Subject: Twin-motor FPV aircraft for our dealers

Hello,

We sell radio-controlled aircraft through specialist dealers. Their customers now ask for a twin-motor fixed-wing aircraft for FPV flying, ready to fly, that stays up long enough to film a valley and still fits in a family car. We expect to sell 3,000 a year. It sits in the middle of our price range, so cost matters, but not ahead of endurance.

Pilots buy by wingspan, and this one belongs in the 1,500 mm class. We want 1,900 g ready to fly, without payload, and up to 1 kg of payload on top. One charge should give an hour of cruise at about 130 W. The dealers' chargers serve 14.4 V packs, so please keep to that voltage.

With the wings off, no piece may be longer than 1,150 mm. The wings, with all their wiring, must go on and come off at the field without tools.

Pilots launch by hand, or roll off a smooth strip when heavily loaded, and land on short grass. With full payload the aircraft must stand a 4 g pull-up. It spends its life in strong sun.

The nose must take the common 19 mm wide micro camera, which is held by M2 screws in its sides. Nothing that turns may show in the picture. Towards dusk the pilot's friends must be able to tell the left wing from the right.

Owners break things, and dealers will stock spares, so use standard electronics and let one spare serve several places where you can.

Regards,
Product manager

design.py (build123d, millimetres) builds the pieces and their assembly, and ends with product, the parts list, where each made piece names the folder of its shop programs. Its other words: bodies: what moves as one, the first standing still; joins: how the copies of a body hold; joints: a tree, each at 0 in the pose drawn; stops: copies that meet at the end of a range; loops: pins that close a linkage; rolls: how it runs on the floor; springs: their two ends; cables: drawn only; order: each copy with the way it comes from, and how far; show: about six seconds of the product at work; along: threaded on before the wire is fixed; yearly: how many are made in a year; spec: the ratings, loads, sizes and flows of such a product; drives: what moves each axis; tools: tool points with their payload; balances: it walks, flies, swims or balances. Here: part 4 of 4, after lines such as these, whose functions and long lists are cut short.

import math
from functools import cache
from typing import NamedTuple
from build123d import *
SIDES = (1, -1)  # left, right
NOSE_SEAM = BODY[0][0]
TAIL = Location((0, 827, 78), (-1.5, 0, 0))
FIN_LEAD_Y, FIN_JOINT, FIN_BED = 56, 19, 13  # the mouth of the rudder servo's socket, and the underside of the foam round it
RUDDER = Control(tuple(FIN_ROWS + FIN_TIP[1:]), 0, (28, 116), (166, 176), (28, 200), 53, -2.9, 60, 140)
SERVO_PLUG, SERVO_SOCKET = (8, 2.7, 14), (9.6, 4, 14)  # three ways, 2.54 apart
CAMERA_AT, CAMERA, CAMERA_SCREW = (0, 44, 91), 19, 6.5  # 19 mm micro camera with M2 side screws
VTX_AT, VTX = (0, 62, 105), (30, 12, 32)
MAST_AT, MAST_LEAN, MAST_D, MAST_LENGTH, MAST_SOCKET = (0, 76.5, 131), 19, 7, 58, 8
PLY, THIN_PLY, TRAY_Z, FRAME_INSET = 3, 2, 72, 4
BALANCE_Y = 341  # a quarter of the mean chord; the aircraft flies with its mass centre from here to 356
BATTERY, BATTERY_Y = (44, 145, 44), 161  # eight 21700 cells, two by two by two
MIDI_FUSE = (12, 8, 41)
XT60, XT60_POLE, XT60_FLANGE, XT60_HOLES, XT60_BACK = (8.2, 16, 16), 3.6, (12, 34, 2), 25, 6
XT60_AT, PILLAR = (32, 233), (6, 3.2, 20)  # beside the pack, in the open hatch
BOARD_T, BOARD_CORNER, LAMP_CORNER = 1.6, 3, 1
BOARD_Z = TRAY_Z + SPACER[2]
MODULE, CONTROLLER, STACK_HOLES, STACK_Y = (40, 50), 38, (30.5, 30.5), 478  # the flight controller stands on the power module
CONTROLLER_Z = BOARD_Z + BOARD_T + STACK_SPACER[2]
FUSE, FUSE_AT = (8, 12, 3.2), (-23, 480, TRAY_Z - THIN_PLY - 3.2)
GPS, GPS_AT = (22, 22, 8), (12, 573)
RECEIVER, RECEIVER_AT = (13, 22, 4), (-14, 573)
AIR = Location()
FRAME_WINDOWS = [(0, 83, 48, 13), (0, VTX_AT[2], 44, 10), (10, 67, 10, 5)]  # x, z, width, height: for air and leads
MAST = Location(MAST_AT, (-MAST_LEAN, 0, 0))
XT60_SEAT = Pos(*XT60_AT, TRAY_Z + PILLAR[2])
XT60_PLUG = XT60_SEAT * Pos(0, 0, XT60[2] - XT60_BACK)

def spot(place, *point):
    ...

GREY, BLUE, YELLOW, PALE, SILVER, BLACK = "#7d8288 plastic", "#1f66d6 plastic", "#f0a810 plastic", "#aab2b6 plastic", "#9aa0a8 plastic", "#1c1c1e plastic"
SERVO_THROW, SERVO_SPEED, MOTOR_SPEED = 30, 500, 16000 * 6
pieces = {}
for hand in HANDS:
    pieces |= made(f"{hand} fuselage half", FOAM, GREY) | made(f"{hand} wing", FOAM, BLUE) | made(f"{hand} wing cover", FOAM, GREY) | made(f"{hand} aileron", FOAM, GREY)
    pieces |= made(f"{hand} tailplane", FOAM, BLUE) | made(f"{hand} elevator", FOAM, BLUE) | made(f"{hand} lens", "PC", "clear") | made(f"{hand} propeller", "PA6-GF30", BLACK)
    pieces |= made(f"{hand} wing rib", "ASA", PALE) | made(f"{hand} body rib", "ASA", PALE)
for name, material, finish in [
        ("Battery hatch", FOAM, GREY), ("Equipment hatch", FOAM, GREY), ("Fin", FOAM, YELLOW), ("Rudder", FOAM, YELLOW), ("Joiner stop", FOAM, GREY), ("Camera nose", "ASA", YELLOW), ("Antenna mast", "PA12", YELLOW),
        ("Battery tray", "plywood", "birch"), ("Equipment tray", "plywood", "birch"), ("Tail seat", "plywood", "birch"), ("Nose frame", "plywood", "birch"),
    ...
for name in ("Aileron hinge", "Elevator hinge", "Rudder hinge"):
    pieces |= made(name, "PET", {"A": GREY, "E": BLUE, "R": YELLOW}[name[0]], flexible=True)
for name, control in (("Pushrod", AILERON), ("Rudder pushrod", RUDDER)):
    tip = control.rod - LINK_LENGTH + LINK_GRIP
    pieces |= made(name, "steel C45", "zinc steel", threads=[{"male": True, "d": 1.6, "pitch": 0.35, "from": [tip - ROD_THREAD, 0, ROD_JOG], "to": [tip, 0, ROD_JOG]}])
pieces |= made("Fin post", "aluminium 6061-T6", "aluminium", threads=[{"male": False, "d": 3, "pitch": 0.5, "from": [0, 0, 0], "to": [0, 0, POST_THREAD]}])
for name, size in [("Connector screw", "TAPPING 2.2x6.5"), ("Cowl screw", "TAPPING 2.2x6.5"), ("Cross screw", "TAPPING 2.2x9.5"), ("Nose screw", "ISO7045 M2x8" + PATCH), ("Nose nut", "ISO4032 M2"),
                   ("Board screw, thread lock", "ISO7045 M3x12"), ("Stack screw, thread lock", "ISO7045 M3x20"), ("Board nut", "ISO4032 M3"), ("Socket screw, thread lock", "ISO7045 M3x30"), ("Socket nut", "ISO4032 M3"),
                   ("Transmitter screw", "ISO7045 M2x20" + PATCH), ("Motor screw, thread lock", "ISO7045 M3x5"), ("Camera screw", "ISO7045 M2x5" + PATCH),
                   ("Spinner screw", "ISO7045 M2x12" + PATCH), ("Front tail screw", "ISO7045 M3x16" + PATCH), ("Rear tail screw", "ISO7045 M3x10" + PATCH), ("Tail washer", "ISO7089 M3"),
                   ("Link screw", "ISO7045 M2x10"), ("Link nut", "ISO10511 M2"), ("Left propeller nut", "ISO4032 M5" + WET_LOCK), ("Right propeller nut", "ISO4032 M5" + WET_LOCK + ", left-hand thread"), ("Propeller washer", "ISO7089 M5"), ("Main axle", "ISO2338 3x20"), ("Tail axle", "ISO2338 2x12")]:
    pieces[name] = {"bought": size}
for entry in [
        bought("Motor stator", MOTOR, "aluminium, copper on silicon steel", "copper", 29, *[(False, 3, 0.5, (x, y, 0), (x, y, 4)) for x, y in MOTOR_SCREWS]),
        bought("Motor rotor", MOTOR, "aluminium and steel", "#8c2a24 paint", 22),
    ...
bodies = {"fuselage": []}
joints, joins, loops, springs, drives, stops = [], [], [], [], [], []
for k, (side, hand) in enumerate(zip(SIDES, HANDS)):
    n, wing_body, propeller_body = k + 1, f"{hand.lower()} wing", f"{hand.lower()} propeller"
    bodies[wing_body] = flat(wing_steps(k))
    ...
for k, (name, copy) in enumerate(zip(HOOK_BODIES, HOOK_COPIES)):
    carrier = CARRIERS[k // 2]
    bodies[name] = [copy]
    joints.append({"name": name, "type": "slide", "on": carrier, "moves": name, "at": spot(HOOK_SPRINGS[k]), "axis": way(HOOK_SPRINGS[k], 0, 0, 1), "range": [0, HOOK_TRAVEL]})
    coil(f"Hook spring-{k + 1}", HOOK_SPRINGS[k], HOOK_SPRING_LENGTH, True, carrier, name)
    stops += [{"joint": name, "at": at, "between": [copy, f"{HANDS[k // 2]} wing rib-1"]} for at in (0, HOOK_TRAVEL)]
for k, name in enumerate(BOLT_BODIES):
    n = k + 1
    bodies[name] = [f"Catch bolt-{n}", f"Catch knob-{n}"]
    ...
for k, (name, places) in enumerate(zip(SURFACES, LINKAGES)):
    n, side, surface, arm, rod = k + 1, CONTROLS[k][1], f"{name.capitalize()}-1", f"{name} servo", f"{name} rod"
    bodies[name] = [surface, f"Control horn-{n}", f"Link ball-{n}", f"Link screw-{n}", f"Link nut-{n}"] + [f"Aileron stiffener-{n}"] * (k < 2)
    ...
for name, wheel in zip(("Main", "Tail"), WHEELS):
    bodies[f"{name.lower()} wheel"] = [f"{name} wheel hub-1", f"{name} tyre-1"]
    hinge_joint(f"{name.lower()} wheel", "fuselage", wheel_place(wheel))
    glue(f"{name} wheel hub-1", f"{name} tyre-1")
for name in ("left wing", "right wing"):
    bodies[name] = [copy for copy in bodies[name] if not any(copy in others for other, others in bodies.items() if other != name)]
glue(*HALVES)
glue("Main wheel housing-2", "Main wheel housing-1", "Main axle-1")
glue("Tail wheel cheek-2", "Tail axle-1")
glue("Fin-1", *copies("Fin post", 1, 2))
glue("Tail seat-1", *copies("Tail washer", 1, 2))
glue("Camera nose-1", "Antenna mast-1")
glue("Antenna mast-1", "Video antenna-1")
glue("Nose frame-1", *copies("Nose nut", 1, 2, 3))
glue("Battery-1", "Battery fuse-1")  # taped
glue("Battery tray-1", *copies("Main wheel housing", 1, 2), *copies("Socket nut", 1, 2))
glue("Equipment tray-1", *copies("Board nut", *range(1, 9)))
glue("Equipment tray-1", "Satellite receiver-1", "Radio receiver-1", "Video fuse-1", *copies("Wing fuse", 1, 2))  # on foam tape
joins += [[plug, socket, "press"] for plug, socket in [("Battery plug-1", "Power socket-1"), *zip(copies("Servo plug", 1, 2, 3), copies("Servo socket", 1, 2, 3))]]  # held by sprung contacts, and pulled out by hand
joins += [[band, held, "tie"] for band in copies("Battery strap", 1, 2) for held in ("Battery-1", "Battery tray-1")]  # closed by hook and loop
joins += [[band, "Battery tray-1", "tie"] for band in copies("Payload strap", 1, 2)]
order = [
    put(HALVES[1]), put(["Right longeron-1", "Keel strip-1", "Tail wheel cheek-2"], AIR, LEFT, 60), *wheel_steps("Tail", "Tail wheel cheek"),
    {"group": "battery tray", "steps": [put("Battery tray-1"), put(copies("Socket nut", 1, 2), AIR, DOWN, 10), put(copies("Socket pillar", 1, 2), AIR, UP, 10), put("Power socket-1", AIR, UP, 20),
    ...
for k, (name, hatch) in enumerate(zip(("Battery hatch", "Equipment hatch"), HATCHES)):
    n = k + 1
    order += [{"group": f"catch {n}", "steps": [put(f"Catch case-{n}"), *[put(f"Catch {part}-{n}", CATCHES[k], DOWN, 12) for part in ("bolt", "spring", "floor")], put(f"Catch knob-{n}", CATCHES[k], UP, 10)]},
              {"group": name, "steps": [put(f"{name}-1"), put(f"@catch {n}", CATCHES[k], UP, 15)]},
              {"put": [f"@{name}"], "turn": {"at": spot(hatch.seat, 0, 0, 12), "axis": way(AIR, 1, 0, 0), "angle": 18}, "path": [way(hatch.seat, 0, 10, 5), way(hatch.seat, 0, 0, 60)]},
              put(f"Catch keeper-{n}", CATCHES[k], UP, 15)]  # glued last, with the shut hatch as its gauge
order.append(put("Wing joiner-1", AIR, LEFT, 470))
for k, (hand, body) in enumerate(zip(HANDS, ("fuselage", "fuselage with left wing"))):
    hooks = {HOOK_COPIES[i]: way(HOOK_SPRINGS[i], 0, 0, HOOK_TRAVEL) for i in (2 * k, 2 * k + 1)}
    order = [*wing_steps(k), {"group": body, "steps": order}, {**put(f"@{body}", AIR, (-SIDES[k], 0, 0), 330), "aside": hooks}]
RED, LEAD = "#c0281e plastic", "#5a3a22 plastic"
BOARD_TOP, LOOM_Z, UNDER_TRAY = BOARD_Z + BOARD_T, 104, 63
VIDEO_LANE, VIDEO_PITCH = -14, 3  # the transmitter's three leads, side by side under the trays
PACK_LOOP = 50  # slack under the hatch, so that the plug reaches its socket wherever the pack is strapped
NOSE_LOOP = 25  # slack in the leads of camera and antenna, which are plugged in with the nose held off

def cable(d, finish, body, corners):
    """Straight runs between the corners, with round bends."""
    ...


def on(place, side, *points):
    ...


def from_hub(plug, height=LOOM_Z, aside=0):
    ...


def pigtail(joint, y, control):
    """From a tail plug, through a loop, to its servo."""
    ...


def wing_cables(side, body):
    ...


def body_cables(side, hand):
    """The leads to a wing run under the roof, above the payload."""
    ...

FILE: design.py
def supply_cables():
    """From the pack in a loop to its plug, and from the socket under the battery tray to the power module."""
    (x, y), front, runs = XT60_AT, STACK_Y - MODULE[1] / 2, []
    plug, cups, arch = XT60_PLUG.position.Z + XT60[2] / 2, XT60_SEAT.position.Z - XT60_BACK, TRAY_Z + BATTERY[2] + 18
    for pole, colour, end in zip(SIDES, (RED, BLACK), ((BATTERY[2] + MIDI_FUSE[2]) / 2, BATTERY[2])):
        at, lane, low, high = y + pole * XT60_POLE, 16 + 3 * pole, UNDER_TRAY - 4.5 + 1.5 * pole, arch + 2.5 * pole
        runs.append((4, colour, [(x, at, plug), (x, at, high), (x, at - PACK_LOOP, high), (5 * pole, at - PACK_LOOP, high), (5 * pole, at, high), (5 * pole, at, TRAY_Z + end)]))
        runs.append((4, colour, [(x, at, cups), (lane, at, low), (lane, 405, low), (5 * pole, front - 16, BOARD_TOP + 2), (5 * pole, front + 4, BOARD_TOP + 2)]))
    return [cable(d, colour, "fuselage", corners) for d, colour, corners in runs]


def avionics_cables():
    top, vtx_back, rear = CONTROLLER_Z + BOARD_T, VTX_AT[1] + VTX[1] / 2, STACK_Y + MODULE[1] / 2
    fuse_x, fuse_y, fuse_z = FUSE_AT

    def tap(y):
        """From the power module's underside, down through the tray's window."""
        return [(-6, y, BOARD_Z), (-6, y, UNDER_TRAY - 2)]

    def to_transmitter(lead):
        x, window_x, window_z = VIDEO_LANE + lead * VIDEO_PITCH, lead * VIDEO_PITCH - FRAME_WINDOWS[2][0], FRAME_WINDOWS[2][1]
        return [(x, 440, UNDER_TRAY), (x, 110, UNDER_TRAY + 2), (window_x, NOSE_SEAM + 8, window_z), (window_x, NOSE_SEAM - 6, window_z), (x / 2 + 3, NOSE_SEAM - 8, 101), (x / 2 + 3, vtx_back, 101)]

    runs = [(1.2, LEAD, [*from_hub("rudder"), *on(TAIL, -1, (5, -40, 10), (5, 30, 10), (0, 40, -2), (0, FIN_LEAD_Y, -2), (0, FIN_LEAD_Y, FIN_JOINT - SERVO_SOCKET[2]))]),
            (1.2, LEAD, on(TAIL, 1, *[(0, y, height) for height, y, _ in pigtail(FIN_JOINT, FIN_LEAD_Y, RUDDER)])),
            (1.2, PALE, [*from_hub("controller", top + 12), (0, STACK_Y + 15.5, top + 12), (0, STACK_Y + 15.5, top + 5)]),
            (2, RED, [*from_hub("supply", top + 10), (-8, rear - 2, top + 10), (-8, rear - 2, BOARD_TOP)]),
            (1, PALE, [(CONTROLLER / 2 - 1, STACK_Y, BOARD_TOP + 0.5), (24, STACK_Y, BOARD_TOP + 0.5), (24, STACK_Y, top + 1.6), (CONTROLLER / 2 - 0.5, STACK_Y, top + 1.6)])]
    for side, (x, y), size in zip(SIDES, (GPS_AT, RECEIVER_AT), (GPS, RECEIVER)):
        runs.append((1, PALE, [*on(AIR, side, (8, STACK_Y + 15.5, top + 5), (8, STACK_Y + 15.5, top + 10), (29, rear + 6, top + 10), (29, y, TRAY_Z + 10), (29, y, TRAY_Z + 2)), (x + side * size[0] / 2, y, TRAY_Z + 2)]))
    runs += [(1, PALE, [(0.5 - CONTROLLER / 2, STACK_Y, top + 1.6), (-24, STACK_Y, top + 1.6), (-24, 445, top + 1.6), (VIDEO_LANE - VIDEO_PITCH, 445, UNDER_TRAY + 4), *to_transmitter(-1)[1:]]),
             (1.2, RED, [*tap(fuse_y + 4), (fuse_x, fuse_y + 4, UNDER_TRAY - 2), (fuse_x, fuse_y + 4, fuse_z)]),
             (1.2, RED, [(fuse_x, fuse_y - 4, fuse_z), (fuse_x, fuse_y - 4, UNDER_TRAY - 2), *to_transmitter(0)]), (1.2, BLACK, [*tap(fuse_y - 8), *to_transmitter(1)]),
             (1, BLACK, [(0, CAMERA_AT[1] + 8, 85), (0, 58, 85), (NOSE_LOOP, 58, 85), (NOSE_LOOP, 76, 85), (0, 76, 85), (0, 76, 95), (0, vtx_back, 95)]),
             (1.1, BLACK, [*on(MAST, 1, (0, 0, -MAST_SOCKET), (0, 0, -MAST_SOCKET - 4)), (0, 79, 101), (NOSE_LOOP, 79, 101), (NOSE_LOOP, 72, 108), (0, 72, 113), (0, vtx_back, 113)])]
    return [cable(d, colour, "fuselage", corners) for d, colour, corners in runs]


# 14.4 V, 54 A peak: the battery, through its 60 A fuse and the XT60 plug, which is the only switch; a 12 AWG pair to the power module, which measures volts and amperes;
#   from there, through a 40 A fuse, a 14 AWG pair to each root's power contacts, on to that wing's 40 A speed controller, and three 16 AWG phases to its motor;
#   behind a 2 A fuse, a 26 AWG pair feeds the video transmitter (0.5 A).
#   Left to themselves the propellers would draw 75 A from a full pack. The flight controller holds the throttles to 54 A in all for 10 s (400 W and 0.2 N m a motor),
#   and to 28 A after that (0.13 N m). In a hand launch it starts the motors 0.5 s after it has felt the throw begin. It counts the charge, warns and flies home on a low pack, and keeps the transmitter at low power until the motors are armed.
#   The pack has no protection board, because one could cut the controls in flight; the speed controllers limit each motor to 27 A, whatever the flight controller asks for, and stop it at low voltage,
#   and the pack is charged outside the aircraft, on a balancing charger.
# 5 V, 2 A: the power module's small regulator feeds the flight controller (0.42 A with both receivers), and nothing that moves.
# 5 V, 5 A: its large one feeds the hub (2.6 A, on two pins a pole), and there, each behind a fuse of its own, the three tail servos (0.8 A each at stall) and the lamps.
#   Each speed controller's regulator feeds only its own wing's aileron servo. The transmitter feeds the camera.
# Signals: radio and satellite receiver to the flight controller; six ways to it from the power module (5 V, ground, volts, amperes); from it nine ways to the hub;
#   from one plug there, four ways to each root (ground, throttle, aileron, lamp); three ways to each tail servo, through a plug at its surface's root;
#   a serial pair to the transmitter; coax from camera to transmitter and on to the antenna.
#   The speed controllers sense the rotors by their windings, and stop the motors when the throttle signal is lost.
cables = supply_cables() + avionics_cables()
for side, hand in zip(SIDES, ("left", "right")):
    cables += body_cables(side, hand) + wing_cables(side, f"{hand} wing")


def surfaces_at(aileron=0, elevator=0, rudder=0, turns=2):
    """The propellers' tops turn toward the fuselage."""
    return {"left aileron servo": aileron, "right aileron servo": -aileron, "left elevator servo": elevator, "right elevator servo": elevator, "rudder servo": rudder,
            "left propeller": 360 * turns, "right propeller": -360 * turns}


product = {
    "name": "XFly twin-motor FPV fixed-wing aircraft",
    "yearly": 3000,
    "pieces": pieces,
    "bodies": bodies,
    "joins": joins,
    "joints": joints,
    "stops": stops,
    "loops": loops,
    "springs": springs,
    "drives": drives,
    "tools": [{"on": "Battery tray-1", "at": spot(AIR, 0, BALANCE_Y, TRAY_Z), "payload_kg": 1}],
    "balances": True,
    "rolls": {"along": [0, -1, 0], "wheels": [["main wheel", "Main tyre-1"], ["tail wheel", "Tail tyre-1"]]},
    "cables": cables,
    "order": order,
    "show": [{"move": {**surfaces_at(*setting, turns=2 * (k + 1)), "roll": 10 * k * (k + 1)}, "seconds": 1, "steady": True} for k, setting in enumerate(
        [(0, SERVO_THROW, 0), (SERVO_THROW, 10, SERVO_THROW), (0, 0, 0), (-SERVO_THROW, 10, -SERVO_THROW), (0, -SERVO_THROW, 0), (0, 0, 0)])],
    "spec": {"grams": 1900, "size": [1500, None, None], "volts": 14.4, "watts": 130, "run_hours": 1},  # cruise power and endurance are estimates
}
